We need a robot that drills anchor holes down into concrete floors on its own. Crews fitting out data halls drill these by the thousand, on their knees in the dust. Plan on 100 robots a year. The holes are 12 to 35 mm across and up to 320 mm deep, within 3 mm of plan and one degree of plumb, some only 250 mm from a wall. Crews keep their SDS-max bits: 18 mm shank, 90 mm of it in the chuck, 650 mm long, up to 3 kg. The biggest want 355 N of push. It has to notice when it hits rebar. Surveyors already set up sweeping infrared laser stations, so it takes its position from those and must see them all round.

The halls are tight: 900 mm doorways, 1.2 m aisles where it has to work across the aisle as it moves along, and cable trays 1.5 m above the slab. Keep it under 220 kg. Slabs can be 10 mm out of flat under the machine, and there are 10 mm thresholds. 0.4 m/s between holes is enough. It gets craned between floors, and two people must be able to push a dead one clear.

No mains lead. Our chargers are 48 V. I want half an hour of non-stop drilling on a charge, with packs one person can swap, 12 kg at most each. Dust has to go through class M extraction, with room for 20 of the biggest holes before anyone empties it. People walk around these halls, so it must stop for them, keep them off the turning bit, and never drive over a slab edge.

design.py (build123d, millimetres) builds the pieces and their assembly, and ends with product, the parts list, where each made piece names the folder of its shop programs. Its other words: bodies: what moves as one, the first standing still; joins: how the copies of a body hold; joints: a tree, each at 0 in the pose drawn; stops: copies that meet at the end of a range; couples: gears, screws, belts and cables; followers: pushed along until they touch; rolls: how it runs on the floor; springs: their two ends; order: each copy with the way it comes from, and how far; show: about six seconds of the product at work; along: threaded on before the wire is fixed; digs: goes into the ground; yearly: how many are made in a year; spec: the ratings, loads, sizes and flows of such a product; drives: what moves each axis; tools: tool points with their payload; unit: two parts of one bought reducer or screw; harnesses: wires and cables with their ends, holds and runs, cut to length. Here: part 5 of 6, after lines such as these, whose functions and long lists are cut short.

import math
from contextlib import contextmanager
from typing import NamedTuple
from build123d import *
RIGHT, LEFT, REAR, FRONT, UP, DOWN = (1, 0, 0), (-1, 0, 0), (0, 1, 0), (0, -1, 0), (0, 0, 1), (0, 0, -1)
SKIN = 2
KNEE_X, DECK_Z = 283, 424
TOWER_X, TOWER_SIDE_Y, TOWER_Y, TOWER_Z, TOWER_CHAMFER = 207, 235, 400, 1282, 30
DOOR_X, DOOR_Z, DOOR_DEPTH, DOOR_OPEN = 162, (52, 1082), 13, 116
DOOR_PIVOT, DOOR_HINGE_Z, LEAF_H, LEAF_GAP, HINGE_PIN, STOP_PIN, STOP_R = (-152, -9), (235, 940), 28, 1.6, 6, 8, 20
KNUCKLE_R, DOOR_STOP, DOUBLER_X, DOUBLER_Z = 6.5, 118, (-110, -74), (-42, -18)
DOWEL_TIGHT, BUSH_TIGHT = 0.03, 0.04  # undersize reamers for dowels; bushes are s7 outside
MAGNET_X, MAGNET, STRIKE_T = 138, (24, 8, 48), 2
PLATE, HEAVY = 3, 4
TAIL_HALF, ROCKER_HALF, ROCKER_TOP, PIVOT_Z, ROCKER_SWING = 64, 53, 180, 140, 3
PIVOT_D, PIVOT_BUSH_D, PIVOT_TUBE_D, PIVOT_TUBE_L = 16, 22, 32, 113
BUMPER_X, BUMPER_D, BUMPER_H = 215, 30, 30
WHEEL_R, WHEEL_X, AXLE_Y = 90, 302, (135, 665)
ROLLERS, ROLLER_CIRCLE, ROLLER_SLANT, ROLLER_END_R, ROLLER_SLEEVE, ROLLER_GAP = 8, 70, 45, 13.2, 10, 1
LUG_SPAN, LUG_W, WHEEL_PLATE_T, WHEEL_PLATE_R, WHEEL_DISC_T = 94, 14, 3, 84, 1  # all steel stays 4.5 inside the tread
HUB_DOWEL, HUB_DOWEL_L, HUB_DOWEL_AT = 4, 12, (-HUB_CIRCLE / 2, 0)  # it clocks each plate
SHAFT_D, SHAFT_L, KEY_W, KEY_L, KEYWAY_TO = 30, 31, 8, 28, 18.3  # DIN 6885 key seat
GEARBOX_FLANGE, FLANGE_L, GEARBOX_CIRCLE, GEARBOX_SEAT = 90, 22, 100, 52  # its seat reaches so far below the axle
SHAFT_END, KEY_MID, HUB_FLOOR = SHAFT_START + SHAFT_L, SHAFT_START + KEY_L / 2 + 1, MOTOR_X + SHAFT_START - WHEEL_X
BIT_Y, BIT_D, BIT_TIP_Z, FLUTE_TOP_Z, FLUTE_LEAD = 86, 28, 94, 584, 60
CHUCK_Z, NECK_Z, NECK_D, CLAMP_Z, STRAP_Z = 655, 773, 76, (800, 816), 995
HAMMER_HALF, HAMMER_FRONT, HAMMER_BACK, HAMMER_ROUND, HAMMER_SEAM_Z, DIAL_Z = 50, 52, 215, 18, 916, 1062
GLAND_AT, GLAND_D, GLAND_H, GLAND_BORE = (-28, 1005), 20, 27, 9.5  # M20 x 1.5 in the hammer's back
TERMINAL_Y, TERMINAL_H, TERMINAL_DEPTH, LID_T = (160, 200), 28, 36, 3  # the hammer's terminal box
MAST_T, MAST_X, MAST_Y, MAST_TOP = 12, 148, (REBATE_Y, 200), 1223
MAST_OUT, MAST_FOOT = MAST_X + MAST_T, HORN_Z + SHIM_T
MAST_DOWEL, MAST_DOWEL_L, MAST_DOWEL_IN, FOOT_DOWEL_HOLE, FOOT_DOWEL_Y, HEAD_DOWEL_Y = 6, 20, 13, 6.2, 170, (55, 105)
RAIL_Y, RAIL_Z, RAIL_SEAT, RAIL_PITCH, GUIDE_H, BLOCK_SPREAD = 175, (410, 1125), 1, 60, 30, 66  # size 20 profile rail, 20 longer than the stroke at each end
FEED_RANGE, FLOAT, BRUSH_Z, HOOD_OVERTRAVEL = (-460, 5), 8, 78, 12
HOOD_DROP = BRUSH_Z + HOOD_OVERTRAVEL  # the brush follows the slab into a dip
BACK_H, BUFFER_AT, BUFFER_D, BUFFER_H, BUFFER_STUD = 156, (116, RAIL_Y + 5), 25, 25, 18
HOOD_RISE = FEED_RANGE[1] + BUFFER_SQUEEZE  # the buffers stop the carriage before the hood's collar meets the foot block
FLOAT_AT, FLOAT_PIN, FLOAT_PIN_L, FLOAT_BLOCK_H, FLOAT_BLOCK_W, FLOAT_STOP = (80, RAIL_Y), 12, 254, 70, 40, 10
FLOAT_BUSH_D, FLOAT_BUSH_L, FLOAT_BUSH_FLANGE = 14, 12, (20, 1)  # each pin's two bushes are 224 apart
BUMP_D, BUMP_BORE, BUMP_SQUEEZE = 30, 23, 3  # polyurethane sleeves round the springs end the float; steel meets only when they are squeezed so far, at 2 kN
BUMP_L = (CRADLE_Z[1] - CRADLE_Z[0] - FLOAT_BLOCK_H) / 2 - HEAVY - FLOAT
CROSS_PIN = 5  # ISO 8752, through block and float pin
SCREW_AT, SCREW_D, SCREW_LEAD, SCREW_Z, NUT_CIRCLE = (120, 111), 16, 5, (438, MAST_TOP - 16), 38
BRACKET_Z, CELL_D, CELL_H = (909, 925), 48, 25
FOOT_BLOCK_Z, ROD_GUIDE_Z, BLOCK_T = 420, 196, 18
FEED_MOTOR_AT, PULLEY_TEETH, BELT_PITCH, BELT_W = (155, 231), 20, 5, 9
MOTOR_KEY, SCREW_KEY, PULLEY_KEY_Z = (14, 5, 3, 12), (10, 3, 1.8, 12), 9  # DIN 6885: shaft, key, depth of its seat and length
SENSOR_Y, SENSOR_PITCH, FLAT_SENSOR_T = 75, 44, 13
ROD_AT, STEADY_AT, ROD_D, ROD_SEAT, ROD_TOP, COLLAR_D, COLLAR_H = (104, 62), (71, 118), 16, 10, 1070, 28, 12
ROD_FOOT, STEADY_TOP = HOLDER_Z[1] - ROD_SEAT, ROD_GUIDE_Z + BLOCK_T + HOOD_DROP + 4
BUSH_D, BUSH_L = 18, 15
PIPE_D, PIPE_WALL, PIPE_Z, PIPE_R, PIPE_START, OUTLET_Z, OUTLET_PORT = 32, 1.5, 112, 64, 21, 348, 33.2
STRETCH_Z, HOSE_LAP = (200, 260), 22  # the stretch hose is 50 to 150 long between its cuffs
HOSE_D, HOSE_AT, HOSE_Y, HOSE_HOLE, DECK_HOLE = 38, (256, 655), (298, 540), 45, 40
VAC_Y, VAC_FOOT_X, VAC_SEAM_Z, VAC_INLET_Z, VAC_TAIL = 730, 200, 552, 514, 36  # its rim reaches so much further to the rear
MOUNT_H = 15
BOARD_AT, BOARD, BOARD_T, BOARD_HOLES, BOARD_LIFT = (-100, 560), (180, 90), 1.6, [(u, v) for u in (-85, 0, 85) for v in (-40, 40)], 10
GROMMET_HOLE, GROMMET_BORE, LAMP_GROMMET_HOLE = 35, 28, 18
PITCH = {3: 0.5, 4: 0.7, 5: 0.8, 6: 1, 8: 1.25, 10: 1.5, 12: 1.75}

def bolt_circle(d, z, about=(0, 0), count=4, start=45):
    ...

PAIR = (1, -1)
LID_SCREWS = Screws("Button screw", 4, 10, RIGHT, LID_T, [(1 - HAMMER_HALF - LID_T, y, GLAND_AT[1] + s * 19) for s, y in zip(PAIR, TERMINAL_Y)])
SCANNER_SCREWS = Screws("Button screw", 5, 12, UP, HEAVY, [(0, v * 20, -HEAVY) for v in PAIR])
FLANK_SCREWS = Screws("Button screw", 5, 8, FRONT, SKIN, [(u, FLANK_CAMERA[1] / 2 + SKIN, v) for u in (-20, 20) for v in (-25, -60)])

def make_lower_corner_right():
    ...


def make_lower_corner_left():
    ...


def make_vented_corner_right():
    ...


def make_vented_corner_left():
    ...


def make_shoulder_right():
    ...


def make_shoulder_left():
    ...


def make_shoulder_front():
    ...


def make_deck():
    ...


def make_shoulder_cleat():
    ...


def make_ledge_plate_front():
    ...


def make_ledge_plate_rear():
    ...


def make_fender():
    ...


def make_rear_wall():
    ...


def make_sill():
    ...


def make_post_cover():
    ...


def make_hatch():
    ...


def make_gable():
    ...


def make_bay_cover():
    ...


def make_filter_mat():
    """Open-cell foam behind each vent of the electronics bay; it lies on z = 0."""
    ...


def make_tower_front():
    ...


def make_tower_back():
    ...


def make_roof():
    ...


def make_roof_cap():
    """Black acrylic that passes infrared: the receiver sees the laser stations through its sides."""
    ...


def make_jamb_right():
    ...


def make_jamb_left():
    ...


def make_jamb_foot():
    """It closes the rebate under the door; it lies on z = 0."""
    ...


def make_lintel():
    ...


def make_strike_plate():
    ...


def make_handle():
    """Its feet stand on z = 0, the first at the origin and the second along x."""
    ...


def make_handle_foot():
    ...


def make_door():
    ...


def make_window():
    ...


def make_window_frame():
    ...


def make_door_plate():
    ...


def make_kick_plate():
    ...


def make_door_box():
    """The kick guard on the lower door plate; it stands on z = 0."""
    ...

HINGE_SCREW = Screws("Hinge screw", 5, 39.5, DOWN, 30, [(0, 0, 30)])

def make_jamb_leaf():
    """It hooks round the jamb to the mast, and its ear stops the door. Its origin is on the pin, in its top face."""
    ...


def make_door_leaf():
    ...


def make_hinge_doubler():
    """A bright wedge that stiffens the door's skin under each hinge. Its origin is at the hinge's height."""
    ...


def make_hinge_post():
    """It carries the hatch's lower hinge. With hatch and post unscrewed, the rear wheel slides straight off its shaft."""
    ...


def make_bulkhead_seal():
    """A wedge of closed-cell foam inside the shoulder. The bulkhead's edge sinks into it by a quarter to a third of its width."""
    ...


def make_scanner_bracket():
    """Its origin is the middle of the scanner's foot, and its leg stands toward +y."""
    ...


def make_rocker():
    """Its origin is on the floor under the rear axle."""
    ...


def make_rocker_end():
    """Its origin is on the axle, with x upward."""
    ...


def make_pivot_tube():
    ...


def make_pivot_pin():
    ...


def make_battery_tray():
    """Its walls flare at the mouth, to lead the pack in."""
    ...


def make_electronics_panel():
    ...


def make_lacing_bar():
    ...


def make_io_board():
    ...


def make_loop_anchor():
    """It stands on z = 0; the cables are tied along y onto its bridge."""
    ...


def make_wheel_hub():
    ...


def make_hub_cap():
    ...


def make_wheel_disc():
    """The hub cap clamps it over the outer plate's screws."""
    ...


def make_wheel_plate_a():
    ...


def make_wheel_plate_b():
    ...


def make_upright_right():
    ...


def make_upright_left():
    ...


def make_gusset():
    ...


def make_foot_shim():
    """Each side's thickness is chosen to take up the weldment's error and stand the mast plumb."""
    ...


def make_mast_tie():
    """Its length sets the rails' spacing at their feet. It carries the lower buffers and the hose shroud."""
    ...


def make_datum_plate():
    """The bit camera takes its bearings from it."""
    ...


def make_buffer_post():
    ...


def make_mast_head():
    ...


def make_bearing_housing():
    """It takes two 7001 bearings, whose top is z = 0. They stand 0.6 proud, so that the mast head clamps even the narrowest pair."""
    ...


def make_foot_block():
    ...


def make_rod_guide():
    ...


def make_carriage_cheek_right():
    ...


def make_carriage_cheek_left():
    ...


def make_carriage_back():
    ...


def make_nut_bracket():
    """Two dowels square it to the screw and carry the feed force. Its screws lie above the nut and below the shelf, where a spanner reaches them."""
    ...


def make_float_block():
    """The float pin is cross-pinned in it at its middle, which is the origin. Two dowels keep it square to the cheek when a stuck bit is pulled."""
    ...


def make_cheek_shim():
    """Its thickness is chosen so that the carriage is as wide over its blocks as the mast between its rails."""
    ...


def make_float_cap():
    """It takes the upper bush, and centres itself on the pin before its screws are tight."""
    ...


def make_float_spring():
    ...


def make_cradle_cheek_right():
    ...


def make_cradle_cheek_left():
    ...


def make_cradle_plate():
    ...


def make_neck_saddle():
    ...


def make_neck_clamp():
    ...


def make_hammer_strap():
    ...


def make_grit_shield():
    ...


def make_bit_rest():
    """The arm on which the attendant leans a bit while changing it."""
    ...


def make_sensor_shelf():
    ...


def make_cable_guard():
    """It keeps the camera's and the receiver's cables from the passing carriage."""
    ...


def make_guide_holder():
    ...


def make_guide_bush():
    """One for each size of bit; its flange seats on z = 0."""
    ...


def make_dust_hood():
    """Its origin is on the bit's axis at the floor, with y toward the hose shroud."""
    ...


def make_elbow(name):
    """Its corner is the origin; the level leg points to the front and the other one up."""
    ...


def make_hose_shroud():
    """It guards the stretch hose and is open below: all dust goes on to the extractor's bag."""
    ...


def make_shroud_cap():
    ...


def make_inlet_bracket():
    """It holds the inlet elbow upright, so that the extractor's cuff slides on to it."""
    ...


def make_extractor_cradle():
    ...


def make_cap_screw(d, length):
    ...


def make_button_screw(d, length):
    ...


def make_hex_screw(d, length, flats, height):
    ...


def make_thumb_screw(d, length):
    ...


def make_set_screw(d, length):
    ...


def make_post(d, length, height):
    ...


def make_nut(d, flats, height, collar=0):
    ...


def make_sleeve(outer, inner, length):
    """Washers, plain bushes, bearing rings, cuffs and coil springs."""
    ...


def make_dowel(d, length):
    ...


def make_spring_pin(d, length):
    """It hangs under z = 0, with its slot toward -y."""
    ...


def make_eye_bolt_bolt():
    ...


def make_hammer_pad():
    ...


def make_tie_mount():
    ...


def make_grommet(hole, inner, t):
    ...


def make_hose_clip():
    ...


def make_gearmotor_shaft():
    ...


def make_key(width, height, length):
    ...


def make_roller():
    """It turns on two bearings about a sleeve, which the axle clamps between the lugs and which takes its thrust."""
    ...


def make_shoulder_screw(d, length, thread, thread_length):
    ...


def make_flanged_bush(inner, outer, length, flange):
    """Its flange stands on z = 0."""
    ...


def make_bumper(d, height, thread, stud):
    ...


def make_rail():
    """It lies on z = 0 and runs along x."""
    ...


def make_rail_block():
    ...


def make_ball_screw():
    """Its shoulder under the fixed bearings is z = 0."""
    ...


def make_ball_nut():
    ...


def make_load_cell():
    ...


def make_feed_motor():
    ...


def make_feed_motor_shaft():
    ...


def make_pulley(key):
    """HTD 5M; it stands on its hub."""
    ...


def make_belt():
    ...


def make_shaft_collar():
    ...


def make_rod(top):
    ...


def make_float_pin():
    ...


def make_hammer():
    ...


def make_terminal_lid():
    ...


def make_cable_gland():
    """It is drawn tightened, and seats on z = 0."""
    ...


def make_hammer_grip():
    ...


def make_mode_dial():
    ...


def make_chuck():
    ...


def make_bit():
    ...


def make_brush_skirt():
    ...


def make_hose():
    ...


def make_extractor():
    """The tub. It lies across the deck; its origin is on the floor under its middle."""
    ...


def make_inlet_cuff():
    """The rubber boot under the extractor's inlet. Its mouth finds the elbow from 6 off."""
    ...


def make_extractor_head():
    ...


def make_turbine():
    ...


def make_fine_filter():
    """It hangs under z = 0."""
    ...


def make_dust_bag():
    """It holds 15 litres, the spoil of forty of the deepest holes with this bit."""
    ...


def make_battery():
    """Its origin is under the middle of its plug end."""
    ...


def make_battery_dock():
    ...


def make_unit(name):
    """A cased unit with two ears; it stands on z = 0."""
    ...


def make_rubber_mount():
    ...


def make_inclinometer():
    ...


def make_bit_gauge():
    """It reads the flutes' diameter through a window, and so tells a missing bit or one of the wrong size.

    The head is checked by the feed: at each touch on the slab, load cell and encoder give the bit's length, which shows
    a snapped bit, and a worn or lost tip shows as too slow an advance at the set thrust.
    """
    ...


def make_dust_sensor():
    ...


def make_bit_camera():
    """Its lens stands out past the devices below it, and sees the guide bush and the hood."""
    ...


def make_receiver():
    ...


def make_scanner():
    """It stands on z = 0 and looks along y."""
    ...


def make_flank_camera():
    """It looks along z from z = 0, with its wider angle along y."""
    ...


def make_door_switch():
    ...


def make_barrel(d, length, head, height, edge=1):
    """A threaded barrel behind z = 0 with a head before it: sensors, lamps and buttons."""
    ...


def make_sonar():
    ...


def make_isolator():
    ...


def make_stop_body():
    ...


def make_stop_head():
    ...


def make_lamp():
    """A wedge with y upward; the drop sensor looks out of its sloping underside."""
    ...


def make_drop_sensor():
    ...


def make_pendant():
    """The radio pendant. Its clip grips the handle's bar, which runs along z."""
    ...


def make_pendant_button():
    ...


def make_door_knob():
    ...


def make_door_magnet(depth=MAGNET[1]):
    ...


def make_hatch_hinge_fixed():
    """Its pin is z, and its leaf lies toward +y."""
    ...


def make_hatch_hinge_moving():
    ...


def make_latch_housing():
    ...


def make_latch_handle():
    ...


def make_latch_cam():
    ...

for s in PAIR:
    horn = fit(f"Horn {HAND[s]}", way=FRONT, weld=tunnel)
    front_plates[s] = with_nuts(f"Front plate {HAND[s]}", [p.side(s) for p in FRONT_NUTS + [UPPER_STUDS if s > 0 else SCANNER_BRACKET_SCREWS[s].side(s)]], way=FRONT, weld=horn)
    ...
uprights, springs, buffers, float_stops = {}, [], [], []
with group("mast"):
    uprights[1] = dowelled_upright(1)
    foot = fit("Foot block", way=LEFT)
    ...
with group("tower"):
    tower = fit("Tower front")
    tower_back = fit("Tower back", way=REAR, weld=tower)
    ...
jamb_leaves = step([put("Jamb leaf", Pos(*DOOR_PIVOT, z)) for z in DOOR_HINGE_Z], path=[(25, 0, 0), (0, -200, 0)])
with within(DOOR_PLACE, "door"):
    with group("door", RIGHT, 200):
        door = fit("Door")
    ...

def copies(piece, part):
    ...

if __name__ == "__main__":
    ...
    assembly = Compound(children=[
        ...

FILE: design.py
        *copies("Gearmotor shaft", make_gearmotor_shaft()),  # Gearmotor shaft
        *copies("Button screw M8x16", make_button_screw(8, 16)),  # Button screw M8x16
        *copies("Wheel key", make_key(KEY_W, 7, KEY_L)),  # Wheel key
        *copies("Wheel hub", make_wheel_hub()),  # Wheel hub
        *copies("Dowel 4x12", make_dowel(HUB_DOWEL, HUB_DOWEL_L)),  # Dowel 4x12
        *copies("Wheel plate A", make_wheel_plate_a()),  # Wheel plate A
        *copies("Button screw M5x12", make_button_screw(5, 12)),  # Button screw M5x12
        *copies("Roller", make_roller()),  # Roller
        *copies("Roller sleeve", make_sleeve(ROLLER_SLEEVE, 6.1, LUG_SPAN)),  # Roller sleeve

        *copies("Cap screw M6x110", make_cap_screw(6, 110)),  # Cap screw M6x110
        *copies("Lock nut M6", make_nut(6, 10, 5.2, 7)),  # Lock nut M6
        *copies("Wheel disc", make_wheel_disc()),  # Wheel disc
        *copies("Hub cap", make_hub_cap()),  # Hub cap
        *copies("Cap screw M10x35", make_cap_screw(10, 35)),  # Cap screw M10x35
        *copies("Wheel plate B", make_wheel_plate_b()),  # Wheel plate B
        *copies("Beam grommet", make_grommet(GROMMET_HOLE, GROMMET_BORE, HEAVY)),  # Beam grommet
        *copies("Rocker", make_rocker()),  # Rocker
        *copies("Pivot tube", make_pivot_tube()),  # Pivot tube
        *copies("Rocker end", make_rocker_end()),  # Rocker end
        *copies("Pivot bush", make_flanged_bush(PIVOT_D, PIVOT_BUSH_D, 19, (28, 3))),  # Pivot bush
        *copies("Rocker bumper", make_bumper(BUMPER_D, BUMPER_H, 8, 20)),  # Rocker bumper
        *copies("Lock nut M8", make_nut(8, 13, 6.8, 9.2)),  # Lock nut M8
        *copies("Pivot pin", make_pivot_pin()),  # Pivot pin
        *copies("Washer M12", make_sleeve(24, 13, 2.5)),  # Washer M12
        *copies("Lock nut M12", make_nut(12, 18, 10.8, 14.4)),  # Lock nut M12
        *copies("Hinge post", make_hinge_post()),  # Hinge post
        *copies("Battery tray", make_battery_tray()),  # Battery tray
        *copies("Button screw M5x8", make_button_screw(5, 8)),  # Button screw M5x8
        *copies("Battery dock", make_battery_dock()),  # Battery dock
        *copies("Cap screw M4x16", make_cap_screw(4, 16)),  # Cap screw M4x16
        *copies("Foot shim", make_foot_shim()),  # Foot shim
        *copies("Upright right", make_upright_right()),  # Upright right
        *copies("Dowel 6x20", make_dowel(MAST_DOWEL, MAST_DOWEL_L)),  # Dowel 6x20
        *copies("Foot block", make_foot_block()),  # Foot block
        *copies("Cap screw M6x25", make_cap_screw(6, 25)),  # Cap screw M6x25
        *copies("Plain bush", make_sleeve(BUSH_D + BUSH_TIGHT, ROD_D + 0.08, BUSH_L)),  # Plain bush
        *copies("Rod guide", make_rod_guide()),  # Rod guide
        *copies("Rail", make_rail()),  # Rail
        *copies("Cap screw M5x20", make_cap_screw(5, 20)),  # Cap screw M5x20
        *copies("Limit switch", make_barrel(12, 22, 16, 2, 0.5)),  # Limit switch
        *copies("Panel nut M12", make_nut(12, 15, 2.5)),  # Panel nut M12
        *copies("Cradle plate", make_cradle_plate()),  # Cradle plate
        *copies("Hammer pad", make_hammer_pad()),  # Hammer pad
        *copies("Float bush", make_flanged_bush(FLOAT_PIN + 0.1, FLOAT_BUSH_D, FLOAT_BUSH_L, FLOAT_BUSH_FLANGE)),  # Float bush
        *copies("Neck saddle", make_neck_saddle()),  # Neck saddle
        *copies("Button screw M8x25", make_button_screw(8, 25)),  # Button screw M8x25
        *copies("Cradle cheek right", make_cradle_cheek_right()),  # Cradle cheek right
        *copies("Cap screw M5x16", make_cap_screw(5, 16)),  # Cap screw M5x16
        *copies("Float block", make_float_block()),  # Float block
        *copies("Dowel 10x20", make_dowel(FLOAT_STOP, 20)),  # Dowel 10x20
        *copies("Float pin", make_float_pin()),  # Float pin
        *copies("Spring pin 5x40", make_spring_pin(CROSS_PIN, FLOAT_BLOCK_W)),  # Spring pin 5x40
        *copies("Float spring", make_float_spring()),  # Float spring
        *copies("Bump sleeve", make_sleeve(BUMP_D, BUMP_BORE, BUMP_L)),  # Bump sleeve
        *copies("Float cap", make_float_cap()),  # Float cap
        *copies("Hex screw M5x40", make_hex_screw(5, 40, 8, 3.5)),  # Hex screw M5x40
        *copies("Cradle cheek left", make_cradle_cheek_left()),  # Cradle cheek left
        *copies("Grit shield", make_grit_shield()),  # Grit shield
        *copies("Button screw M4x10", make_button_screw(4, 10)),  # Button screw M4x10
        *copies("Hammer", make_hammer()),  # Hammer
        *copies("Hammer grip", make_hammer_grip()),  # Hammer grip
        *copies("Mode dial", make_mode_dial()),  # Mode dial
        *copies("Chuck", make_chuck()),  # Chuck
        *copies("Terminal lid", make_terminal_lid()),  # Terminal lid
        *copies("Cable gland", make_cable_gland()),  # Cable gland
        *copies("Neck clamp", make_neck_clamp()),  # Neck clamp
        *copies("Hammer strap", make_hammer_strap()),  # Hammer strap
        *copies("Button screw M5x10", make_button_screw(5, 10)),  # Button screw M5x10
        *copies("Cheek shim", make_cheek_shim()),  # Cheek shim
        *copies("Carriage cheek right", make_carriage_cheek_right()),  # Carriage cheek right
        *copies("Tie mount", make_tie_mount()),  # Tie mount
        *copies("Rail block", make_rail_block()),  # Rail block
        *copies("Cap screw M5x12", make_cap_screw(5, 12)),  # Cap screw M5x12
        *copies("Carriage cheek left", make_carriage_cheek_left()),  # Carriage cheek left
        *copies("Carriage back", make_carriage_back()),  # Carriage back
        *copies("Loop anchor", make_loop_anchor()),  # Loop anchor
        *copies("Nut bracket", make_nut_bracket()),  # Nut bracket
        *copies("Hex screw M6x25", make_hex_screw(6, 25, 10, 4)),  # Hex screw M6x25
        *copies("Cap screw M6x20", make_cap_screw(6, 20)),  # Cap screw M6x20
        *copies("Load cell", make_load_cell()),  # Load cell
        *copies("Cap screw M5x25", make_cap_screw(5, 25)),  # Cap screw M5x25
        *copies("Upright left", make_upright_left()),  # Upright left
        *copies("Mast tie", make_mast_tie()),  # Mast tie
        *copies("Buffer", make_bumper(BUFFER_D, BUFFER_H, 6, BUFFER_STUD)),  # Buffer
        *copies("Datum plate", make_datum_plate()),  # Datum plate
        *copies("Floating bearing inner", make_sleeve(15.1, 10, 8)),  # Floating bearing inner
        *copies("Floating bearing outer", make_sleeve(26, 15.2, 8)),  # Floating bearing outer
        *copies("Ball screw", make_ball_screw()),  # Ball screw
        *copies("Ball nut", make_ball_nut()),  # Ball nut
        *copies("Shaft collar", make_shaft_collar()),  # Shaft collar
        *copies("Lift rod", make_rod(ROD_TOP)),  # Lift rod
        *copies("Set screw M6x6", make_set_screw(6, 6)),  # Set screw M6x6
        *copies("Bearing housing", make_bearing_housing()),  # Bearing housing
        *copies("Fixed bearing inner", make_sleeve(21, 12, 8)),  # Fixed bearing inner
        *copies("Fixed bearing outer", make_sleeve(28, 21.1, 8)),  # Fixed bearing outer
        *copies("Bearing nut", make_nut(12, 18, 8)),  # Bearing nut
        *copies("Mast head", make_mast_head()),  # Mast head
        *copies("Buffer post", make_buffer_post()),  # Buffer post
        *copies("Feed motor", make_feed_motor()),  # Feed motor
        *copies("Feed motor shaft", make_feed_motor_shaft()),  # Feed motor shaft
        *copies("Screw key", make_key(3, 3, SCREW_KEY[3])),  # Screw key
        *copies("Screw pulley", make_pulley(SCREW_KEY)),  # Screw pulley
        *copies("Set screw M4x6", make_set_screw(4, 6)),  # Set screw M4x6
        *copies("Motor key", make_key(5, 5, MOTOR_KEY[3])),  # Motor key
        *copies("Motor pulley", make_pulley(MOTOR_KEY)),  # Motor pulley
        *copies("Belt", make_belt()),  # Belt
        *copies("Receiver", make_receiver()),  # Receiver
        *copies("Gusset", make_gusset()),  # Gusset
        *copies("Door switch", make_door_switch()),  # Door switch
        *copies("Cap screw M3x20", make_cap_screw(3, 20)),  # Cap screw M3x20
        *copies("Inclinometer", make_inclinometer()),  # Inclinometer
        *copies("Cap screw M4x20", make_cap_screw(4, 20)),  # Cap screw M4x20
        *copies("Bit gauge", make_bit_gauge()),  # Bit gauge
        *copies("Dust sensor", make_dust_sensor()),  # Dust sensor
        *copies("Bit camera", make_bit_camera()),  # Bit camera
        *copies("Bit rest", make_bit_rest()),  # Bit rest
        *copies("Sensor shelf", make_sensor_shelf()),  # Sensor shelf
        *copies("Cable guard", make_cable_guard()),  # Cable guard
        *copies("Hose shroud", make_hose_shroud()),  # Hose shroud
        *copies("Shroud cap", make_shroud_cap()),  # Shroud cap
        *copies("Outlet elbow", make_elbow("Outlet elbow")),  # Outlet elbow
        *copies("Dust hood", make_dust_hood()),  # Dust hood
        *copies("Suction pipe", make_elbow("Suction pipe")),  # Suction pipe
        *copies("Brush skirt", make_brush_skirt()),  # Brush skirt
        *copies("Guide holder", make_guide_holder()),  # Guide holder
        *copies("Cap screw M5x30", make_cap_screw(5, 30)),  # Cap screw M5x30
        *copies("Guide bush", make_guide_bush()),  # Guide bush
        *copies("Steady rod", make_rod(STEADY_TOP)),  # Steady rod
        *copies("Thumb screw M6x30", make_thumb_screw(6, 30)),  # Thumb screw M6x30
        *copies("Cap screw M8x25", make_cap_screw(8, 25)),  # Cap screw M8x25
        *copies("Hose cuff", make_sleeve(HOSE_D, PIPE_D, HOSE_LAP)),  # Hose cuff
        *copies("Stretch hose", make_sleeve(HOSE_D, PIPE_D + 3, STRETCH_Z[1] - STRETCH_Z[0])),  # Stretch hose
        *copies("Cap screw M4x12", make_cap_screw(4, 12)),  # Cap screw M4x12
        *copies("Grommet", make_grommet(GROMMET_HOLE, GROMMET_BORE, PLATE)),  # Grommet
        *copies("Hose grommet", make_grommet(HOSE_HOLE, HOSE_D, PLATE)),  # Hose grommet
        *copies("Rubber mount", make_rubber_mount()),  # Rubber mount
        *copies("Lock nut M4", make_nut(4, 7, 3.2, 5)),  # Lock nut M4
        *copies("Electronics panel", make_electronics_panel()),  # Electronics panel
        *copies("Wheel driver", make_unit("Wheel driver")),  # Wheel driver
        *copies("Feed driver", make_unit("Feed driver")),  # Feed driver
        *copies("Converter", make_unit("Converter")),  # Converter
        *copies("Safety controller", make_unit("Safety controller")),  # Safety controller
        *copies("Computer", make_unit("Computer")),  # Computer
        *copies("Lacing bar", make_lacing_bar()),  # Lacing bar
        *copies("Cap screw M4x8", make_cap_screw(4, 8)),  # Cap screw M4x8
        *copies("Board post", make_post(3, 6, BOARD_LIFT)),  # Board post
        *copies("Button screw M4x8", make_button_screw(4, 8)),  # Button screw M4x8
        *copies("IO board", make_io_board()),  # IO board
        *copies("Cap screw M3x6", make_cap_screw(3, 6)),  # Cap screw M3x6
        *copies("Power unit", make_unit("Power unit")),  # Power unit
        *copies("Hose clip", make_hose_clip()),  # Hose clip
        *copies("Suction hose", make_hose()),  # Suction hose
        *copies("Inlet bracket", make_inlet_bracket()),  # Inlet bracket
        *copies("Inlet elbow", make_elbow("Inlet elbow")),  # Inlet elbow
        *copies("Battery", make_battery()),  # Battery
        *copies("Thumb screw M6x16", make_thumb_screw(6, 16)),  # Thumb screw M6x16
        *copies("Hatch", make_hatch()),  # Hatch
        *copies("Hatch hinge fixed", make_hatch_hinge_fixed()),  # Hatch hinge fixed
        *copies("Hatch hinge moving", make_hatch_hinge_moving()),  # Hatch hinge moving
        *copies("Cover screw M4x10", make_button_screw(4, 10)),  # Cover screw M4x10
        *copies("Latch housing", make_latch_housing()),  # Latch housing
        *copies("Latch handle", make_latch_handle()),  # Latch handle
        *copies("Panel nut M16", make_nut(16, 19, 2.5)),  # Panel nut M16
        *copies("Latch cam", make_latch_cam()),  # Latch cam
        *copies("Fender", make_fender()),  # Fender
        *copies("Rear wall", make_rear_wall()),  # Rear wall
        *copies("Lamp grommet", make_grommet(LAMP_GROMMET_HOLE, 12, SKIN)),  # Lamp grommet
        *copies("Isolator", make_isolator()),  # Isolator
        *copies("Panel nut M22", make_nut(22, 26, 2.5)),  # Panel nut M22
        *copies("Scanner", make_scanner()),  # Scanner
        *copies("Scanner bracket", make_scanner_bracket()),  # Scanner bracket
        *copies("Deck", make_deck()),  # Deck
        *copies("Shoulder cleat", make_shoulder_cleat()),  # Shoulder cleat
        *copies("Deck grommet", make_grommet(DECK_HOLE, PIPE_D, SKIN)),  # Deck grommet
        *copies("Ledge plate rear", make_ledge_plate_rear()),  # Ledge plate rear
        *copies("Cover screw M5x8", make_button_screw(5, 8)),  # Cover screw M5x8
        *copies("Cover screw M4x12", make_button_screw(4, 12)),  # Cover screw M4x12
        *copies("Sill", make_sill()),  # Sill
        *copies("Post cover", make_post_cover()),  # Post cover
        *copies("Lower corner right", make_lower_corner_right()),  # Lower corner right
        *copies("Dome screw M6x12", make_button_screw(6, 12)),  # Dome screw M6x12
        *copies("Cover screw M5x10", make_button_screw(5, 10)),  # Cover screw M5x10
        *copies("Eye bolt", make_eye_bolt_bolt()),  # Eye bolt
        *copies("Nut M8", make_nut(8, 13, 6.8)),  # Nut M8
        *copies("Vented corner right", make_vented_corner_right()),  # Vented corner right
        *copies("Amber lamp", make_lamp()),  # Amber lamp
        *copies("Drop sensor", make_drop_sensor()),  # Drop sensor
        *copies("Cap screw M3x12", make_cap_screw(3, 12)),  # Cap screw M3x12
        *copies("Lower corner left", make_lower_corner_left()),  # Lower corner left
        *copies("Vented corner left", make_vented_corner_left()),  # Vented corner left
        *copies("Sonar", make_sonar()),  # Sonar
        *copies("Panel nut M30", make_nut(30, 36, 4)),  # Panel nut M30
        *copies("Bulkhead seal", make_bulkhead_seal()),  # Bulkhead seal
        *copies("Shoulder right", make_shoulder_right()),  # Shoulder right
        *copies("Shoulder front", make_shoulder_front()),  # Shoulder front
        *copies("Ledge plate front", make_ledge_plate_front()),  # Ledge plate front
        *copies("Filter mat", make_filter_mat()),  # Filter mat
        *copies("Stop button", make_stop_body()),  # Stop button
        *copies("Stop button head", make_stop_head()),  # Stop button head
        *copies("Green lamp", make_barrel(22, 34, 30, 30, 9)),  # Green lamp
        *copies("Tower post", make_post(5, 8, TOWER_X - SKIN - MAST_OUT)),  # Tower post
        *copies("Shoulder left", make_shoulder_left()),  # Shoulder left
        *copies("Reset button", make_barrel(22, 34, 28, 3)),  # Reset button
        *copies("Gable", make_gable()),  # Gable
        *copies("Aerial", make_barrel(12, 10, 30, 70, 8)),  # Aerial
        *copies("Tower front", make_tower_front()),  # Tower front
        *copies("Tower back", make_tower_back()),  # Tower back
        *copies("Flank camera", make_flank_camera()),  # Flank camera
        *copies("Lintel", make_lintel()),  # Lintel
        *copies("Jamb right", make_jamb_right()),  # Jamb right
        *copies("Jamb left", make_jamb_left()),  # Jamb left
        *copies("Jamb foot", make_jamb_foot()),  # Jamb foot
        *copies("Strike plate", make_strike_plate()),  # Strike plate
        *copies("Roof", make_roof()),  # Roof
        *copies("Roof cap", make_roof_cap()),  # Roof cap
        *copies("Handle", make_handle()),  # Handle
        *copies("Handle foot", make_handle_foot()),  # Handle foot
        *copies("Cover screw M5x12", make_button_screw(5, 12)),  # Cover screw M5x12
        *copies("Pendant", make_pendant()),  # Pendant
        *copies("Pendant button", make_pendant_button()),  # Pendant button
        *copies("Bay cover", make_bay_cover()),  # Bay cover
        *copies("Extractor cradle", make_extractor_cradle()),  # Extractor cradle
        *copies("Extractor", make_extractor()),  # Extractor
        *copies("Inlet cuff", make_inlet_cuff()),  # Inlet cuff
        *copies("Dust bag", make_dust_bag()),  # Dust bag
        *copies("Extractor head", make_extractor_head()),  # Extractor head
        *copies("Fine filter", make_fine_filter()),  # Fine filter
        *copies("Turbine", make_turbine()),  # Turbine
        *copies("Thumb screw M6x12", make_thumb_screw(6, 12)),  # Thumb screw M6x12
        *copies("Bit", make_bit()),  # Bit
        *copies("Jamb leaf", make_jamb_leaf()),  # Jamb leaf
        *copies("Cap screw M5x35", make_cap_screw(5, 35)),  # Cap screw M5x35
        *copies("Thrust washer", make_sleeve(12, 6.4, LEAF_GAP)),  # Thrust washer
        *copies("Door", make_door()),  # Door
        *copies("Door leaf", make_door_leaf()),  # Door leaf
        *copies("Hinge doubler", make_hinge_doubler()),  # Hinge doubler
        *copies("Dowel 8x24", make_dowel(STOP_PIN, 24)),  # Dowel 8x24
        *copies("Door knob", make_door_knob()),  # Door knob
        *copies("Window", make_window()),  # Window
        *copies("Window frame", make_window_frame()),  # Window frame
        *copies("Door plate", make_door_plate()),  # Door plate
        *copies("Kick plate", make_kick_plate()),  # Kick plate
        *copies("Button screw M3x8", make_button_screw(3, 8)),  # Button screw M3x8
        *copies("Door magnet", make_door_magnet()),  # Door magnet
        *copies("Switch actuator", make_door_magnet(MAGNET[1] + STRIKE_T)),  # Switch actuator
        *copies("Door box", make_door_box()),  # Door box
        *copies("Hinge screw", make_shoulder_screw(HINGE_PIN, HINGE_SCREW.grip, 5, 9.5)),  # Hinge screw
    ])

# ---------------------------------------------------------------- product
SHEET, ALLOY, STEEL, STRONG_STEEL, STAINLESS, FOAM = "aluminium 5052-H32", "aluminium 6061-T6", "mild steel S235", "structural steel S355", "stainless steel 304", "foam"
BLACK, YELLOW, GREY, DARK = "#2b2b29 paint", "#eeb422 paint", "#7a7a77 anodised aluminium", "#3a3a38 anodised aluminium"


def made(folder, material, finish):
    return {"folder": folder, "material": material, "finish": finish}


def bought(name, material, finish, grams, threads=(), **words):
    return {"bought": name, "material": material, "finish": finish, "grams": grams, **({"threads": list(threads)} if threads else {}), **words}


def male(d, pitch, start, end):
    return [{"male": True, "d": d, "pitch": pitch, "from": [0, 0, start], "to": [0, 0, end]}]


def female(d, mouths, way, depth, pitch=None):
    return [{"male": False, "d": d, "pitch": pitch or PITCH[d], "from": list(p), "to": list(Vector(p) + Vector(way) * depth)} for p in mouths]


ORIGIN = [(0, 0, 0)]
SENSOR_THREADS = female(4, [(0, 0, s * SENSOR_PITCH / 2) for s in PAIR], RIGHT, 10)
GEARMOTOR = "servo gearmotor 48 V 400 W, planetary wheel gearbox 50:1 with output bearings, 230 long, 24 V spring brake with hand release, two-wire digital encoder, lip seal"
FEED_SERVO = "servo motor 60 mm 48 V 400 W, 1.27 N m, 3000 rpm, 24 V spring brake, two-wire multi-turn absolute encoder"
HAMMER = "SDS-max rotary hammer with brushless motor 48 V 1400 W, 10 J, slip clutch, sealed box with 41 A spring terminals"
EXTRACTOR = "dust extractor 48 V 600 W, class M, with 15 l fleece bag and fine filter"
BALL_SCREW = "ball screw and nut 16 x 5 with wipers, thread 769 long, 13.5 kN"
STOP_BUTTON = "emergency stop button 22 mm, 40 mm head, yellow collar, 2 NC"
FIXED_BEARING = "sealed angular contact ball bearing 7001, 12 x 28 x 8"
HATCH_HINGE = "die-cast stop hinge 44 x 44, 110 degrees"
PENDANT = "radio pendant with stop, enabling and jog keys, and a spring clip for a 16 mm bar"
LATCH = "quarter-turn cam latch 16 mm with flat handle and detent"
ROLLER = "mecanum roller 40 x 92, polyurethane on an aluminium core, two sealed ball bearings on a sleeve 94 long, bore 6"
STRETCH_HOSE = "antistatic stretch hose 4:1 with wire helix and two cuffs, bore 32"
SCANNER = "safety laser scanner 270 degrees, 3 m protective field, PL d, two safe outputs, 24 V 5 W, with a gland and spring terminals"
FLANK = "3D time-of-flight safety camera 68 x 42 degrees, 2 m protective field, two safe outputs, 24 V 13 W, with a gland and spring terminals"
POD = "amber LED marker lamp with a self-testing multi-zone optical floor sensor, 24 V 2 W"
POWER_UNIT = "battery distribution unit 48 V 80 A: two ideal diodes, two contactors in series with mirror contacts, precharge, brake chopper, fuses, two tool relays"
PIECES = {
    "Battery tunnel": made("battery_tunnel", STEEL, BLACK),
    "Clinch nut M5": {"bought": "CLINCH M5"},
    "Clinch nut M4": {"bought": "CLINCH M4"},
    "Clinch nut M6": {"bought": "CLINCH M6"},
    "Clinch nut M3": {"bought": "CLINCH M3"},
    "Chassis deck": made("chassis_deck", STEEL, BLACK),
    "Bulkhead": made("bulkhead", STEEL, BLACK),
    "Horn right": made("horn_right", STEEL, BLACK),
    "Front plate right": made("front_plate_right", STEEL, BLACK),
    "Side frame": made("side_frame", STEEL, BLACK),
    "Shoulder stay": made("shoulder_stay", STEEL, BLACK),
    "Tail beam": made("tail_beam", STEEL, BLACK),
    "Eye bracket": made("eye_bracket", STEEL, BLACK),
    "Horn left": made("horn_left", STEEL, BLACK),
    "Front plate left": made("front_plate_left", STEEL, BLACK),
    "Apron": made("apron", STEEL, BLACK),
    "Gearmotor": bought(GEARMOTOR, STEEL, "dark grey paint", 6400, female(8, bolt_circle(GEARBOX_CIRCLE, 0), DOWN, 14.5)),
    "Gearmotor shaft": bought(GEARMOTOR, STEEL, "ground steel", 540, female(10, [(0, 0, SHAFT_END)], DOWN, 26)),
    "Button screw M8x16": {"bought": "ISO7380 M8x16", "finish": "zinc steel"},
    "Wheel key": bought("parallel key DIN6885 A 8 x 7 x 28, steel C45", "steel C45", "bright steel", 12),
    "Wheel hub": made("wheel_hub", ALLOY, GREY),
    "Dowel 4x12": {"bought": "ISO2338 4x12"},
    "Wheel plate A": made("wheel_plate_a", STRONG_STEEL, "zinc steel"),
    "Button screw M5x12": {"bought": "ISO7380 M5x12", "finish": "zinc steel"},
    "Roller": bought(ROLLER, "polyurethane", "#4a4a48 plastic", 115),
    "Roller sleeve": bought(ROLLER, STEEL, "zinc steel", 36),
    "Cap screw M6x110": {"bought": "ISO4762 M6x110", "finish": "zinc steel"},
    "Lock nut M6": {"bought": "ISO7040 M6"},
    "Wheel disc": made("wheel_disc", STAINLESS, "stainless steel"),
    "Hub cap": made("hub_cap", ALLOY, GREY),
    "Cap screw M10x35": {"bought": "ISO4762 M10x35"},
    "Wheel plate B": made("wheel_plate_b", STRONG_STEEL, "zinc steel"),
    "Beam grommet": bought("rubber grommet for a 35 mm hole, bore 28, 4 mm panel", "rubber EPDM", "black rubber", 7),
    "Rocker": made("rocker", STEEL, BLACK),
    "Pivot tube": made("pivot_tube", STEEL, BLACK),
    "Rocker end": made("rocker_end", STEEL, BLACK),
    "Pivot bush": bought("flanged sintered bush 16 x 22 x 19, flange 28 x 3", "sintered bronze", "bronze", 28),
    "Rocker bumper": bought("rubber stop buffer 30 x 30 M8, one stud 20 mm", "rubber NR", "black rubber", 42, male(8, 1.25, 0, -20)),
    "Lock nut M8": {"bought": "ISO7040 M8"},
    "Pivot pin": made("pivot_pin", "steel C45", "blackened steel"),
    "Washer M12": {"bought": "ISO7089 M12"},
    "Lock nut M12": {"bought": "ISO7040 M12"},
    "Hinge post": made("hinge_post", STEEL, BLACK),
    "Battery tray": made("battery_tray", SHEET, GREY),
    "Button screw M5x8": {"bought": "ISO7380 M5x8", "finish": "zinc steel"},
    "Battery dock": bought("blind-mate battery connector, 2 poles of 75 A and 3 for data, 2 mm of float", "PA6-GF30", "black plastic", 80),
    "Cap screw M4x16": {"bought": "ISO4762 M4x16"},
    "Foot shim": made("foot_shim", STAINLESS, "stainless steel"),
    "Upright right": made("upright_right", ALLOY, GREY),
    "Dowel 6x20": {"bought": "ISO2338 6x20"},
    "Foot block": made("foot_block", ALLOY, GREY),
    "Cap screw M6x25": {"bought": "ISO4762 M6x25"},
    "Plain bush": bought("wrapped composite bush 16 x 18 x 15, dry-running", STEEL, "grey steel", 6),
    "Rod guide": made("rod_guide", ALLOY, GREY),
    "Rail": bought("profile rail 20, 715 long", "bearing steel", "ground steel", 1580),
    "Cap screw M5x20": {"bought": "ISO4762 M5x20"},
    "Limit switch": bought("inductive proximity switch M12, 24 V, 4 mm on all metals", "brass", "nickel", 15, male(12, 1, 0, -22)),
    "Panel nut M12": bought("hex lock nut M12x1, 15 across flats, 2.5 high", "brass", "nickel", 2, female(12, ORIGIN, UP, 2.5, 1)),
    "Cradle plate": made("cradle_plate", ALLOY, GREY),
    "Hammer pad": {"bought": "FOOT 12x5"},
    "Float bush": bought("flanged composite bush 12 x 14 x 12, flange 20, dry-running", STEEL, "grey steel", 5),
    "Neck saddle": made("neck_saddle", ALLOY, DARK),
    "Button screw M8x25": {"bought": "ISO7380 M8x25", "finish": "zinc steel"},
    "Cradle cheek right": made("cradle_cheek_right", STRONG_STEEL, "#555553 paint"),
    "Cap screw M5x16": {"bought": "ISO4762 M5x16"},
    "Float block": made("float_block", ALLOY, GREY),
    "Dowel 10x20": bought("hardened dowel pin 10 m6 x 20, steel, ISO 8734", "bearing steel", "ground steel", 12),
    "Float pin": bought("hardened ground shaft 12 h6 x 254, cross hole 5 at its middle", "hardened shaft steel", "ground steel", 225),
    "Spring pin 5x40": bought("slotted spring pin ISO 8752 5 x 40, heavy duty, 17.54 kN", "spring steel", "blackened steel", 4),
    "Float spring": made("float_spring", "spring steel", "blackened steel"),
    "Bump sleeve": bought("polyurethane tube buffer 30 x 23 x 60, 90 Shore A", "polyurethane", "black rubber", 21),
    "Float cap": made("float_cap", ALLOY, GREY),
    "Hex screw M5x40": {"bought": "ISO4017 M5x40", "finish": "zinc steel"},
    "Cradle cheek left": made("cradle_cheek_left", STRONG_STEEL, "#555553 paint"),
    "Grit shield": made("grit_shield", SHEET, GREY),
    "Button screw M4x10": {"bought": "ISO7380 M4x10", "finish": "zinc steel"},
    "Hammer": bought(HAMMER, "PA6-GF30", "#ee8a1e plastic", 5700, female(GLAND_D, [(GLAND_AT[0], HAMMER_BACK, GLAND_AT[1])], FRONT, 15, 1.5) + female(4, [(x + LID_T, y, z) for x, y, z in LID_SCREWS.at], RIGHT, 8.4)),
    "Hammer grip": bought(HAMMER, "PA6-GF30", "black plastic", 400),
    "Mode dial": bought(HAMMER, "PA6-GF30", "black plastic", 15),
    "Chuck": bought(HAMMER, STEEL, "#2c2c2a plastic", 1100),
    "Terminal lid": bought(HAMMER, "PA6-GF30", "#ee8a1e plastic", 10),
    "Cable gland": bought("cable gland M20 x 1.5, nylon, IP68, with a two-hole seal", "PA6", "black plastic", 10, male(GLAND_D, 1.5, 0, -8)),
    "Neck clamp": made("neck_clamp", ALLOY, DARK),
    "Hammer strap": made("hammer_strap", STEEL, "#555553 paint"),
    "Button screw M5x10": {"bought": "ISO7380 M5x10", "finish": "zinc steel"},
    "Cheek shim": made("cheek_shim", STAINLESS, "stainless steel"),
    "Carriage cheek right": made("carriage_cheek_right", ALLOY, GREY),
    "Tie mount": bought("adhesive cable tie mount 19 x 19", "PA6", "black plastic", 1),
    "Rail block": bought("ball carriage for profile rail 20, standard, double wipers, 17.8 kN", "bearing steel", "ground steel", 300, female(5, [(u * 18, v * 16, GUIDE_H) for u in PAIR for v in PAIR], DOWN, 6)),
    "Cap screw M5x12": {"bought": "ISO4762 M5x12"},
    "Carriage cheek left": made("carriage_cheek_left", ALLOY, GREY),
    "Carriage back": made("carriage_back", ALLOY, GREY),
    "Loop anchor": made("loop_anchor", "ASA", "black plastic"),
    "Nut bracket": made("nut_bracket", ALLOY, GREY),
    "Hex screw M6x25": {"bought": "ISO4017 M6x25", "finish": "zinc steel"},
    "Cap screw M6x20": {"bought": "ISO4762 M6x20"},
    "Load cell": bought("through-hole load cell 5 kN, safe to 7.5 kN both ways, with amplifier, 24 V, 0 to 10 V", STAINLESS, "stainless steel", 190, female(5, bolt_circle(NUT_CIRCLE, 0), UP, 11) + female(5, bolt_circle(NUT_CIRCLE, CELL_H), DOWN, 12)),
    "Cap screw M5x25": {"bought": "ISO4762 M5x25"},
    "Upright left": made("upright_left", ALLOY, GREY),
    "Mast tie": made("mast_tie", ALLOY, GREY),
    "Buffer": bought("polyurethane stop buffer 25 x 25 M6, 90 Shore A, one stud 18 mm", "polyurethane", "black rubber", 26, male(6, 1, 0, -BUFFER_STUD)),
    "Datum plate": made("datum_plate", SHEET, "#d9d9d6 anodised aluminium"),
    "Floating bearing inner": {"bought": "BEARING 6000"},
    "Floating bearing outer": {"bought": "BEARING 6000"},
    "Ball screw": bought(BALL_SCREW, "bearing steel", "bright steel", 1170, male(SCREW_D, SCREW_LEAD, SCREW_Z[0] - SCREW_Z[1], 0) + male(12, 1, 29, 15)),
    "Ball nut": bought(BALL_SCREW, "bearing steel", "grey steel", 220, female(SCREW_D, [(0, 0, 10)], DOWN, 50, SCREW_LEAD)),
    "Shaft collar": bought("shaft collar DIN 705 A 16", STEEL, "zinc steel", 38, female(6, [(-COLLAR_D / 2, 0, COLLAR_H / 2)], RIGHT, 6)),
    "Lift rod": bought("hardened ground shaft 16 h6 x 922, one end tapped M8", "hardened shaft steel", "ground steel", 1445, female(8, ORIGIN, UP, 17.5)),
    "Set screw M6x6": {"bought": "ISO4026 M6x6"},
    "Bearing housing": made("bearing_housing", ALLOY, GREY),
    "Fixed bearing inner": bought(FIXED_BEARING, "bearing steel", "ground steel", 9),
    "Fixed bearing outer": bought(FIXED_BEARING, "bearing steel", "ground steel", 12),
    "Bearing nut": bought("self-locking bearing nut M12x1, 18 across flats, 8 high", STEEL, "blackened steel", 11, female(12, ORIGIN, UP, 8, 1)),
    "Mast head": made("mast_head", ALLOY, GREY),
    "Buffer post": made("buffer_post", ALLOY, GREY),
    "Feed motor": bought(FEED_SERVO, "aluminium", "black paint", 1650, female(5, bolt_circle(70, 0), DOWN, 13)),
    "Feed motor shaft": bought(FEED_SERVO, STEEL, "ground steel", 85),
    "Screw key": bought("parallel key DIN6885 A 3 x 3 x 12, steel C45", "steel C45", "bright steel", 1),
    "Screw pulley": bought("timing pulley HTD 5M, 20 teeth, 9 mm belt, bore 10 with keyway", "aluminium", "aluminium", 35, female(4, [(-13, 0, 4.5)], RIGHT, 8)),
    "Set screw M4x6": {"bought": "ISO4026 M4x6"},
    "Motor key": bought("parallel key DIN6885 A 5 x 5 x 12, steel C45", "steel C45", "bright steel", 2),
    "Motor pulley": bought("timing pulley HTD 5M, 20 teeth, 9 mm belt, bore 14 with keyway", "aluminium", "aluminium", 30, female(4, [(-13, 0, 4.5)], RIGHT, 6)),
    "Belt": bought("timing belt round-tooth 5 mm, 9 wide, endless, 350 long, 70 teeth", "rubber", "black rubber", 11, flexible=True),
    "Receiver": bought("infrared receiver for sweeping laser stations, all round, 1 mm at 30 m, PoE 5 W", "aluminium", "black paint", 300, female(5, bolt_circle(56, 0, count=3, start=90), UP, 9.6)),
    "Gusset": made("gusset", ALLOY, GREY),
    "Door switch": bought("coded safety switch with a 20 N magnetic latch, two channels, M8 socket, 24 V, sure to 8 mm", "PBT-GF30", "red plastic", 25),
    "Cap screw M3x20": {"bought": "ISO4762 M3x20"},
    "Inclinometer": bought("two-axis inclinometer 0.02 degrees with gyro, 24 V, CAN", "aluminium", GREY, 900, SENSOR_THREADS),
    "Cap screw M4x20": {"bought": "ISO4762 M4x20"},
    "Bit gauge": bought("laser distance gauge 24 V, 0 to 10 V", "aluminium", GREY, 450, SENSOR_THREADS),
    "Dust sensor": bought("optical dust sensor 24 V, 0 to 10 V", "aluminium", GREY, 300, SENSOR_THREADS),
    "Bit camera": bought("sealed PoE camera 4 W on a tilted foot", "aluminium", "#2c2c2a paint", 280, SENSOR_THREADS),
    "Bit rest": made("bit_rest", ALLOY, GREY),
    "Sensor shelf": made("sensor_shelf", SHEET, GREY),
    "Cable guard": made("cable_guard", SHEET, GREY),
    "Hose shroud": made("hose_shroud", ALLOY, GREY),
    "Shroud cap": made("shroud_cap", SHEET, GREY),
    "Outlet elbow": made("outlet_elbow", ALLOY, GREY),
    "Dust hood": made("dust_hood", ALLOY, GREY),
    "Suction pipe": made("suction_pipe", ALLOY, GREY),
    "Brush skirt": bought("brush ring on a lipped elastic cuff for a 50 mm spigot", "TPE", "#55554f plastic", 12),
    "Guide holder": made("guide_holder", ALLOY, GREY),
    "Cap screw M5x30": {"bought": "ISO4762 M5x30"},
    "Guide bush": made("guide_bush", "tool steel O1", "ground steel"),
    "Steady rod": bought("hardened ground shaft 16 h6 x 160, one end tapped M8", "hardened shaft steel", "ground steel", 245, female(8, ORIGIN, UP, 17.5)),
    "Thumb screw M6x30": bought("knurled thumb screw DIN 464 M6x30 with a nylon patch", STEEL, "zinc steel", 28, male(6, 1, 0, -30)),
    "Cap screw M8x25": {"bought": "ISO4762 M8x25"},
    "Hose cuff": bought(STRETCH_HOSE, "TPU", "#55554f plastic", 9),
    "Stretch hose": bought(STRETCH_HOSE, "TPU", "#55554f plastic", 20, flexible=True),
    "Cap screw M4x12": {"bought": "ISO4762 M4x12"},
    "Grommet": bought("rubber grommet for a 35 mm hole, bore 28, 3 mm panel", "rubber EPDM", "black rubber", 6),
    "Hose grommet": bought("rubber grommet for a 45 mm hole, bore 38, 3 mm panel", "rubber EPDM", "black rubber", 8),
    "Rubber mount": bought("bonded rubber mount, kind A, 15 by 15, studs M4 x 10", "rubber NR", "black rubber", 8, male(4, 0.7, 0, -10) + male(4, 0.7, MOUNT_H, MOUNT_H + 10)),
    "Lock nut M4": {"bought": "ISO10511 M4"},
    "Electronics panel": made("electronics_panel", SHEET, GREY),
    "Wheel driver": bought("dual servo driver 48 V 2 x 20 A, CAN, two-channel safe torque off, brake outputs with their own 24 V input", "aluminium", "dark grey paint", 450),
    "Feed driver": bought("servo driver 48 V 30 A, CAN, two-channel safe torque off, safely limited speed, brake output with its own 24 V input", "aluminium", "dark grey paint", 380),
    "Converter": bought("DC converter 48 V to 24 V 240 W, three fused outputs", "aluminium", "aluminium", 380),
    "Safety controller": bought("programmable safety controller 24 V, PL e, 28 inputs, 16 outputs, Ethernet and a receiver for the radio pendant", "PC", "yellow plastic", 450),

    "Computer": bought("fanless computer 24 V 30 W with radio, CAN, Ethernet and two PoE ports", "aluminium", "black paint", 900),
    "Lacing bar": made("lacing_bar", SHEET, GREY),
    "Cap screw M4x8": {"bought": "ISO4762 M4x8"},
    "Board post": bought("hexagon standoff M3 x 10, male and female", "brass", "nickel", 2, male(3, 0.5, 0, -6) + female(3, [(0, 0, BOARD_LIFT)], DOWN, 6)),
    "Button screw M4x8": {"bought": "ISO7380 M4x8", "finish": "zinc steel"},
    "IO board": made("io_board", "FR4", "green"),
    "Cap screw M3x6": {"bought": "ISO4762 M3x6"},
    "Power unit": bought(POWER_UNIT, "PA6-GF30", "black plastic", 1100),
    "Hose clip": bought("worm-drive hose clip 25 to 40, band 9", STAINLESS, "stainless steel", 18),
    "Suction hose": bought("antistatic corrugated suction hose, bore 32, with push-on cuffs", "TPU", "#55554f plastic", 165, flexible=True),
    "Inlet bracket": made("inlet_bracket", SHEET, GREY),
    "Inlet elbow": made("inlet_elbow", ALLOY, GREY),
    "Battery": bought("LiFePO4 battery pack 48 V 21 Ah, with protection board, thermistor, CAN and 50 A fuse", "aluminium", "dark grey paint", 10000),
    "Thumb screw M6x16": bought("knurled thumb screw DIN 464 M6x16 with a nylon patch", STEEL, "zinc steel", 28, male(6, 1, 0, -16)),
    "Hatch": made("hatch", SHEET, BLACK),
    "Hatch hinge fixed": bought(HATCH_HINGE, "zinc", "black paint", 30),
    "Hatch hinge moving": bought(HATCH_HINGE, "zinc", "black paint", 28),
    "Cover screw M4x10": {"bought": "ISO7380 M4x10", "finish": "blackened steel"},
    "Latch housing": bought(LATCH, "zinc", "black paint", 11, male(16, 1, 0, -8)),
    "Latch handle": bought(LATCH, "zinc", "black paint", 55, female(4, [(0, 0, -11)], UP, 12)),
    "Panel nut M16": bought("hex lock nut M16x1, 19 across flats, 2.5 high", "brass", "nickel", 2, female(16, ORIGIN, UP, 2.5, 1)),
    "Latch cam": bought("offset cam for a 7 mm square", STEEL, "zinc steel", 15),
    "Fender": made("fender", SHEET, BLACK),
    "Rear wall": made("rear_wall", SHEET, BLACK),
    "Lamp grommet": bought("rubber grommet for an 18 mm hole, bore 12, 2 mm panel", "rubber EPDM", "black rubber", 1),
    "Isolator": bought("battery isolator 48 V 100 A, 22 mm", "PA6", "red plastic", 70, male(22, 1, 0, -34)),
    "Panel nut M22": bought("hex lock nut M22x1, 26 across flats, 2.5 high", "brass", "nickel", 4, female(22, ORIGIN, UP, 2.5, 1)),
    "Scanner": bought(SCANNER, "aluminium", "black paint", 800, female(5, [(*p[:2], 0) for p in SCANNER_SCREWS.at], UP, 12)),
    "Scanner bracket": made("scanner_bracket", STEEL, BLACK),
    "Deck": made("deck", SHEET, BLACK),
    "Shoulder cleat": made("shoulder_cleat", SHEET, BLACK),
    "Deck grommet": bought("rubber grommet for a 40 mm hole, bore 32, 2 mm panel", "rubber EPDM", "black rubber", 4),
    "Ledge plate rear": made("ledge_plate_rear", SHEET, "#d9d9d6 anodised aluminium"),
    "Cover screw M5x8": {"bought": "ISO7380 M5x8", "finish": "blackened steel"},
    "Cover screw M4x12": {"bought": "ISO7380 M4x12", "finish": "blackened steel"},
    "Sill": made("sill", SHEET, BLACK),
    "Post cover": made("post_cover", SHEET, BLACK),
    "Lower corner right": made("lower_corner_right", SHEET, BLACK),
    "Dome screw M6x12": {"bought": "ISO7380 M6x12", "finish": "stainless steel"},
    "Cover screw M5x10": {"bought": "ISO7380 M5x10", "finish": "blackened steel"},
    "Eye bolt": bought("eye bolt M8 grade 8, sizes of DIN580, 800 kg along its shank and 200 kg across it", "alloy steel 42CrMo4", "zinc steel", 47, male(8, 1.25, 0, -13)),
    "Nut M8": {"bought": "ISO4032 M8"},
    "Vented corner right": made("vented_corner_right", SHEET, BLACK),
    "Amber lamp": bought(POD, "PC", "#f59d14 plastic", 28),
    "Drop sensor": bought(POD, "PC", "black plastic", 2),
    "Cap screw M3x12": {"bought": "ISO4762 M3x12"},
    "Lower corner left": made("lower_corner_left", SHEET, BLACK),
    "Vented corner left": made("vented_corner_left", SHEET, BLACK),
    "Sonar": bought("ultrasonic obstacle sensor M30, 24 V", STAINLESS, "stainless steel", 60, male(30, 1.5, 0, -17)),
    "Panel nut M30": bought("hex lock nut M30x1.5, 36 across flats, 4 high", "brass", "nickel", 13, female(30, ORIGIN, UP, 4, 1.5)),
    "Bulkhead seal": made("bulkhead_seal", FOAM, "black rubber"),
    "Shoulder right": made("shoulder_right", SHEET, BLACK),
    "Shoulder front": made("shoulder_front", SHEET, BLACK),
    "Ledge plate front": made("ledge_plate_front", SHEET, "#d9d9d6 anodised aluminium"),
    "Filter mat": made("filter_mat", FOAM, "black rubber"),
    "Stop button": bought(STOP_BUTTON, "PA6", "#d8c81e plastic", 36, male(22, 1, 0, -34)),
    "Stop button head": bought(STOP_BUTTON, "PA6", "#e0202c plastic", 14),
    "Green lamp": bought("signal lamp 22 mm, LED, 24 V 0.5 W, green", "PC", "#14c890 plastic", 22, male(22, 1, 0, -34)),
    "Tower post": bought("hexagon standoff M5 x 45, male and female", STEEL, "zinc steel", 19, male(5, 0.8, 0, -8) + female(5, [(0, 0, 45)], DOWN, 10)),
    "Shoulder left": made("shoulder_left", SHEET, BLACK),
    "Reset button": bought("piezo key 22 mm, 1 NO, 24 V", "aluminium", "blue paint", 25, male(22, 1, 0, -34)),
    "Gable": made("gable", SHEET, "#d9d9d6 anodised aluminium"),
    "Aerial": bought("sealed stub aerial 2.4 GHz on an M12 stud, with coax lead and SMA plug", "ASA", "black plastic", 45, male(12, 1, 0, -10)),
    "Tower front": made("tower_front", SHEET, YELLOW),
    "Tower back": made("tower_back", SHEET, YELLOW),
    "Flank camera": bought(FLANK, "aluminium", "black paint", 520, female(5, [(u, v - SKIN, w) for u, v, w in FLANK_SCREWS.at], FRONT, 7.6)),
    "Lintel": made("lintel", SHEET, YELLOW),
    "Jamb right": made("jamb_right", SHEET, YELLOW),
    "Jamb left": made("jamb_left", SHEET, YELLOW),
    "Jamb foot": made("jamb_foot", SHEET, YELLOW),
    "Strike plate": made("strike_plate", STEEL, YELLOW),
    "Roof": made("roof", SHEET, YELLOW),
    "Roof cap": made("roof_cap", "acrylic", "black plastic"),
    "Handle": made("handle", STEEL, BLACK),
    "Handle foot": made("handle_foot", STEEL, BLACK),
    "Cover screw M5x12": {"bought": "ISO7380 M5x12", "finish": "blackened steel"},
    "Pendant": bought(PENDANT, "PA6", "#2c2c2a plastic", 260),
    "Pendant button": bought(PENDANT, "PA6", "#e0202c plastic", 5),
    "Bay cover": made("bay_cover", SHEET, BLACK),
    "Extractor cradle": made("extractor_cradle", SHEET, BLACK),
    "Extractor": bought(EXTRACTOR, "PP", "#33332f plastic", 2200, female(6, [(VAC_FOOT_X, 12, DECK_Z + 26)], LEFT, 12) + female(6, [(-VAC_FOOT_X, 12, DECK_Z + 26)], RIGHT, 12)),
    "Inlet cuff": bought(EXTRACTOR, "rubber EPDM", "black rubber", 45),
    "Dust bag": bought(EXTRACTOR, "felt", "#e6e2d6 plastic", 120),
    "Extractor head": bought(EXTRACTOR, "PP", "#33332f plastic", 5400),
    "Fine filter": bought(EXTRACTOR, "PET", "white plastic", 280),
    "Turbine": bought(EXTRACTOR, STEEL, "zinc steel", 2000),
    "Thumb screw M6x12": bought("knurled thumb screw DIN 464 M6x12 with a nylon patch", STEEL, "zinc steel", 28, male(6, 1, 0, -12)),
    "Bit": bought("SDS-max carbide hammer bit 28 x 650, four flutes", "alloy steel 42CrMo4", "bright steel", 1850),
    "Jamb leaf": made("jamb_leaf", ALLOY, "#b4b4b0 anodised aluminium"),
    "Cap screw M5x35": {"bought": "ISO4762 M5x35"},
    "Thrust washer": {"bought": "NYLON M6"},
    "Door": made("door", SHEET, BLACK),
    "Door leaf": made("door_leaf", ALLOY, DARK),
    "Hinge doubler": made("hinge_doubler", SHEET, "#d9d9d6 anodised aluminium"),
    "Dowel 8x24": {"bought": "ISO2338 8x24"},
    "Door knob": bought("mushroom pull 32 mm with an M5 bush", "PA6", "black plastic", 14, female(5, ORIGIN, UP, 10)),
    "Window": made("window", "PC", "clear"),
    "Window frame": made("window_frame", SHEET, BLACK),
    "Door plate": made("door_plate", SHEET, GREY),
    "Kick plate": made("kick_plate", SHEET, GREY),
    "Button screw M3x8": {"bought": "ISO7380 M3x8", "finish": "zinc steel"},
    "Door magnet": bought("rubber-coated catch magnet 24 x 48, 20 N, 2 x M4", STEEL, "black plastic", 40, female(4, [(0, 0, -14), (0, 0, 14)], REAR, 6)),
    "Switch actuator": bought("coded latching magnet for the safety switch, 24 x 48, 2 x M4", "PBT-GF30", "black plastic", 25, female(4, [(0, 0, -14), (0, 0, 14)], REAR, 6)),
    "Door box": made("door_box", "ASA", "#6b6b68 plastic"),
    "Hinge screw": bought("shoulder screw ISO 7379 6 x 30, M5", STEEL, "zinc steel", 11, male(5, 0.8, -30, -39.5)),
}


def hinge_joint(name, on, at, axis, moves=None, **words):
    return {"name": name, "type": "hinge", "on": on, "moves": moves or name, "at": list(at), "axis": list(axis), **words}


def slide_joint(name, on, moves, at, axis, travel, **words):
    return {"name": name, "type": "slide", "on": on, "moves": moves, "at": list(at), "axis": list(axis), "range": list(travel), **words}


JOINTS = [
    slide_joint("feed", "frame", "carriage", (MAST_X - 10, RAIL_Y, STRAP_Z), UP, FEED_RANGE),
    slide_joint("float", "carriage", "cradle", (*FLOAT_AT, STRAP_Z), UP, (-FLOAT, FLOAT)),
    hinge_joint("spindle", "cradle", (0, BIT_Y, NECK_Z + 30), DOWN),
    hinge_joint("screw", "frame", (*SCREW_AT, SCREW_Z[1]), UP),
    hinge_joint("feed rotor", "frame", (*FEED_MOTOR_AT, MAST_TOP), UP),
    slide_joint("hood", "frame", "hood", (*ROD_AT, FOOT_BLOCK_Z), UP, (-HOOD_DROP, HOOD_RISE)),
    hinge_joint("rocker", "frame", (0, AXLE_Y[1], PIVOT_Z), REAR, range=[-ROCKER_SWING, ROCKER_SWING], holds_by="load"),  # the floor sets it
    hinge_joint("door", "frame", (*DOOR_PIVOT, DOOR_HINGE_Z[0]), UP, range=[DOOR_OPEN - DOOR_STOP, DOOR_OPEN], holds_by="hand"),
]
STOPS = [
    *({"joint": "feed", "at": at, "between": ["Carriage cheek right-1", buffers[2 * k]]} for k, at in enumerate(FEED_RANGE)),
    *({"joint": "float", "at": s * FLOAT, "between": float_stops[0][s]} for s in PAIR),
    {"joint": "hood", "at": -HOOD_DROP, "between": [stop_collars[0], "Rod guide-1"]},
    {"joint": "hood", "at": HOOD_RISE, "between": [stop_collars[1], "Foot block-1"]},
    {"joint": "rocker", "at": -ROCKER_SWING, "between": ["Rocker bumper-1", tail]},
    {"joint": "rocker", "at": ROCKER_SWING, "between": ["Rocker bumper-2", tail]},
    {"joint": "door", "at": DOOR_OPEN - DOOR_STOP, "between": [door_stop, jamb_leaves[1]]},
    {"joint": "door", "at": DOOR_OPEN, "between": [magnets[0], strikes[0]]},
]
DRIVES = [
    {"joint": "feed", "by": feed_motor, "rated": 1350, "peak": 4000, "speed": 150, "brake": True},
    {"joint": "spindle", "by": [hammer, chuck], "rated": 15, "peak": 80, "speed": 2160},  # 360 rpm; the peak is the slip clutch's
]
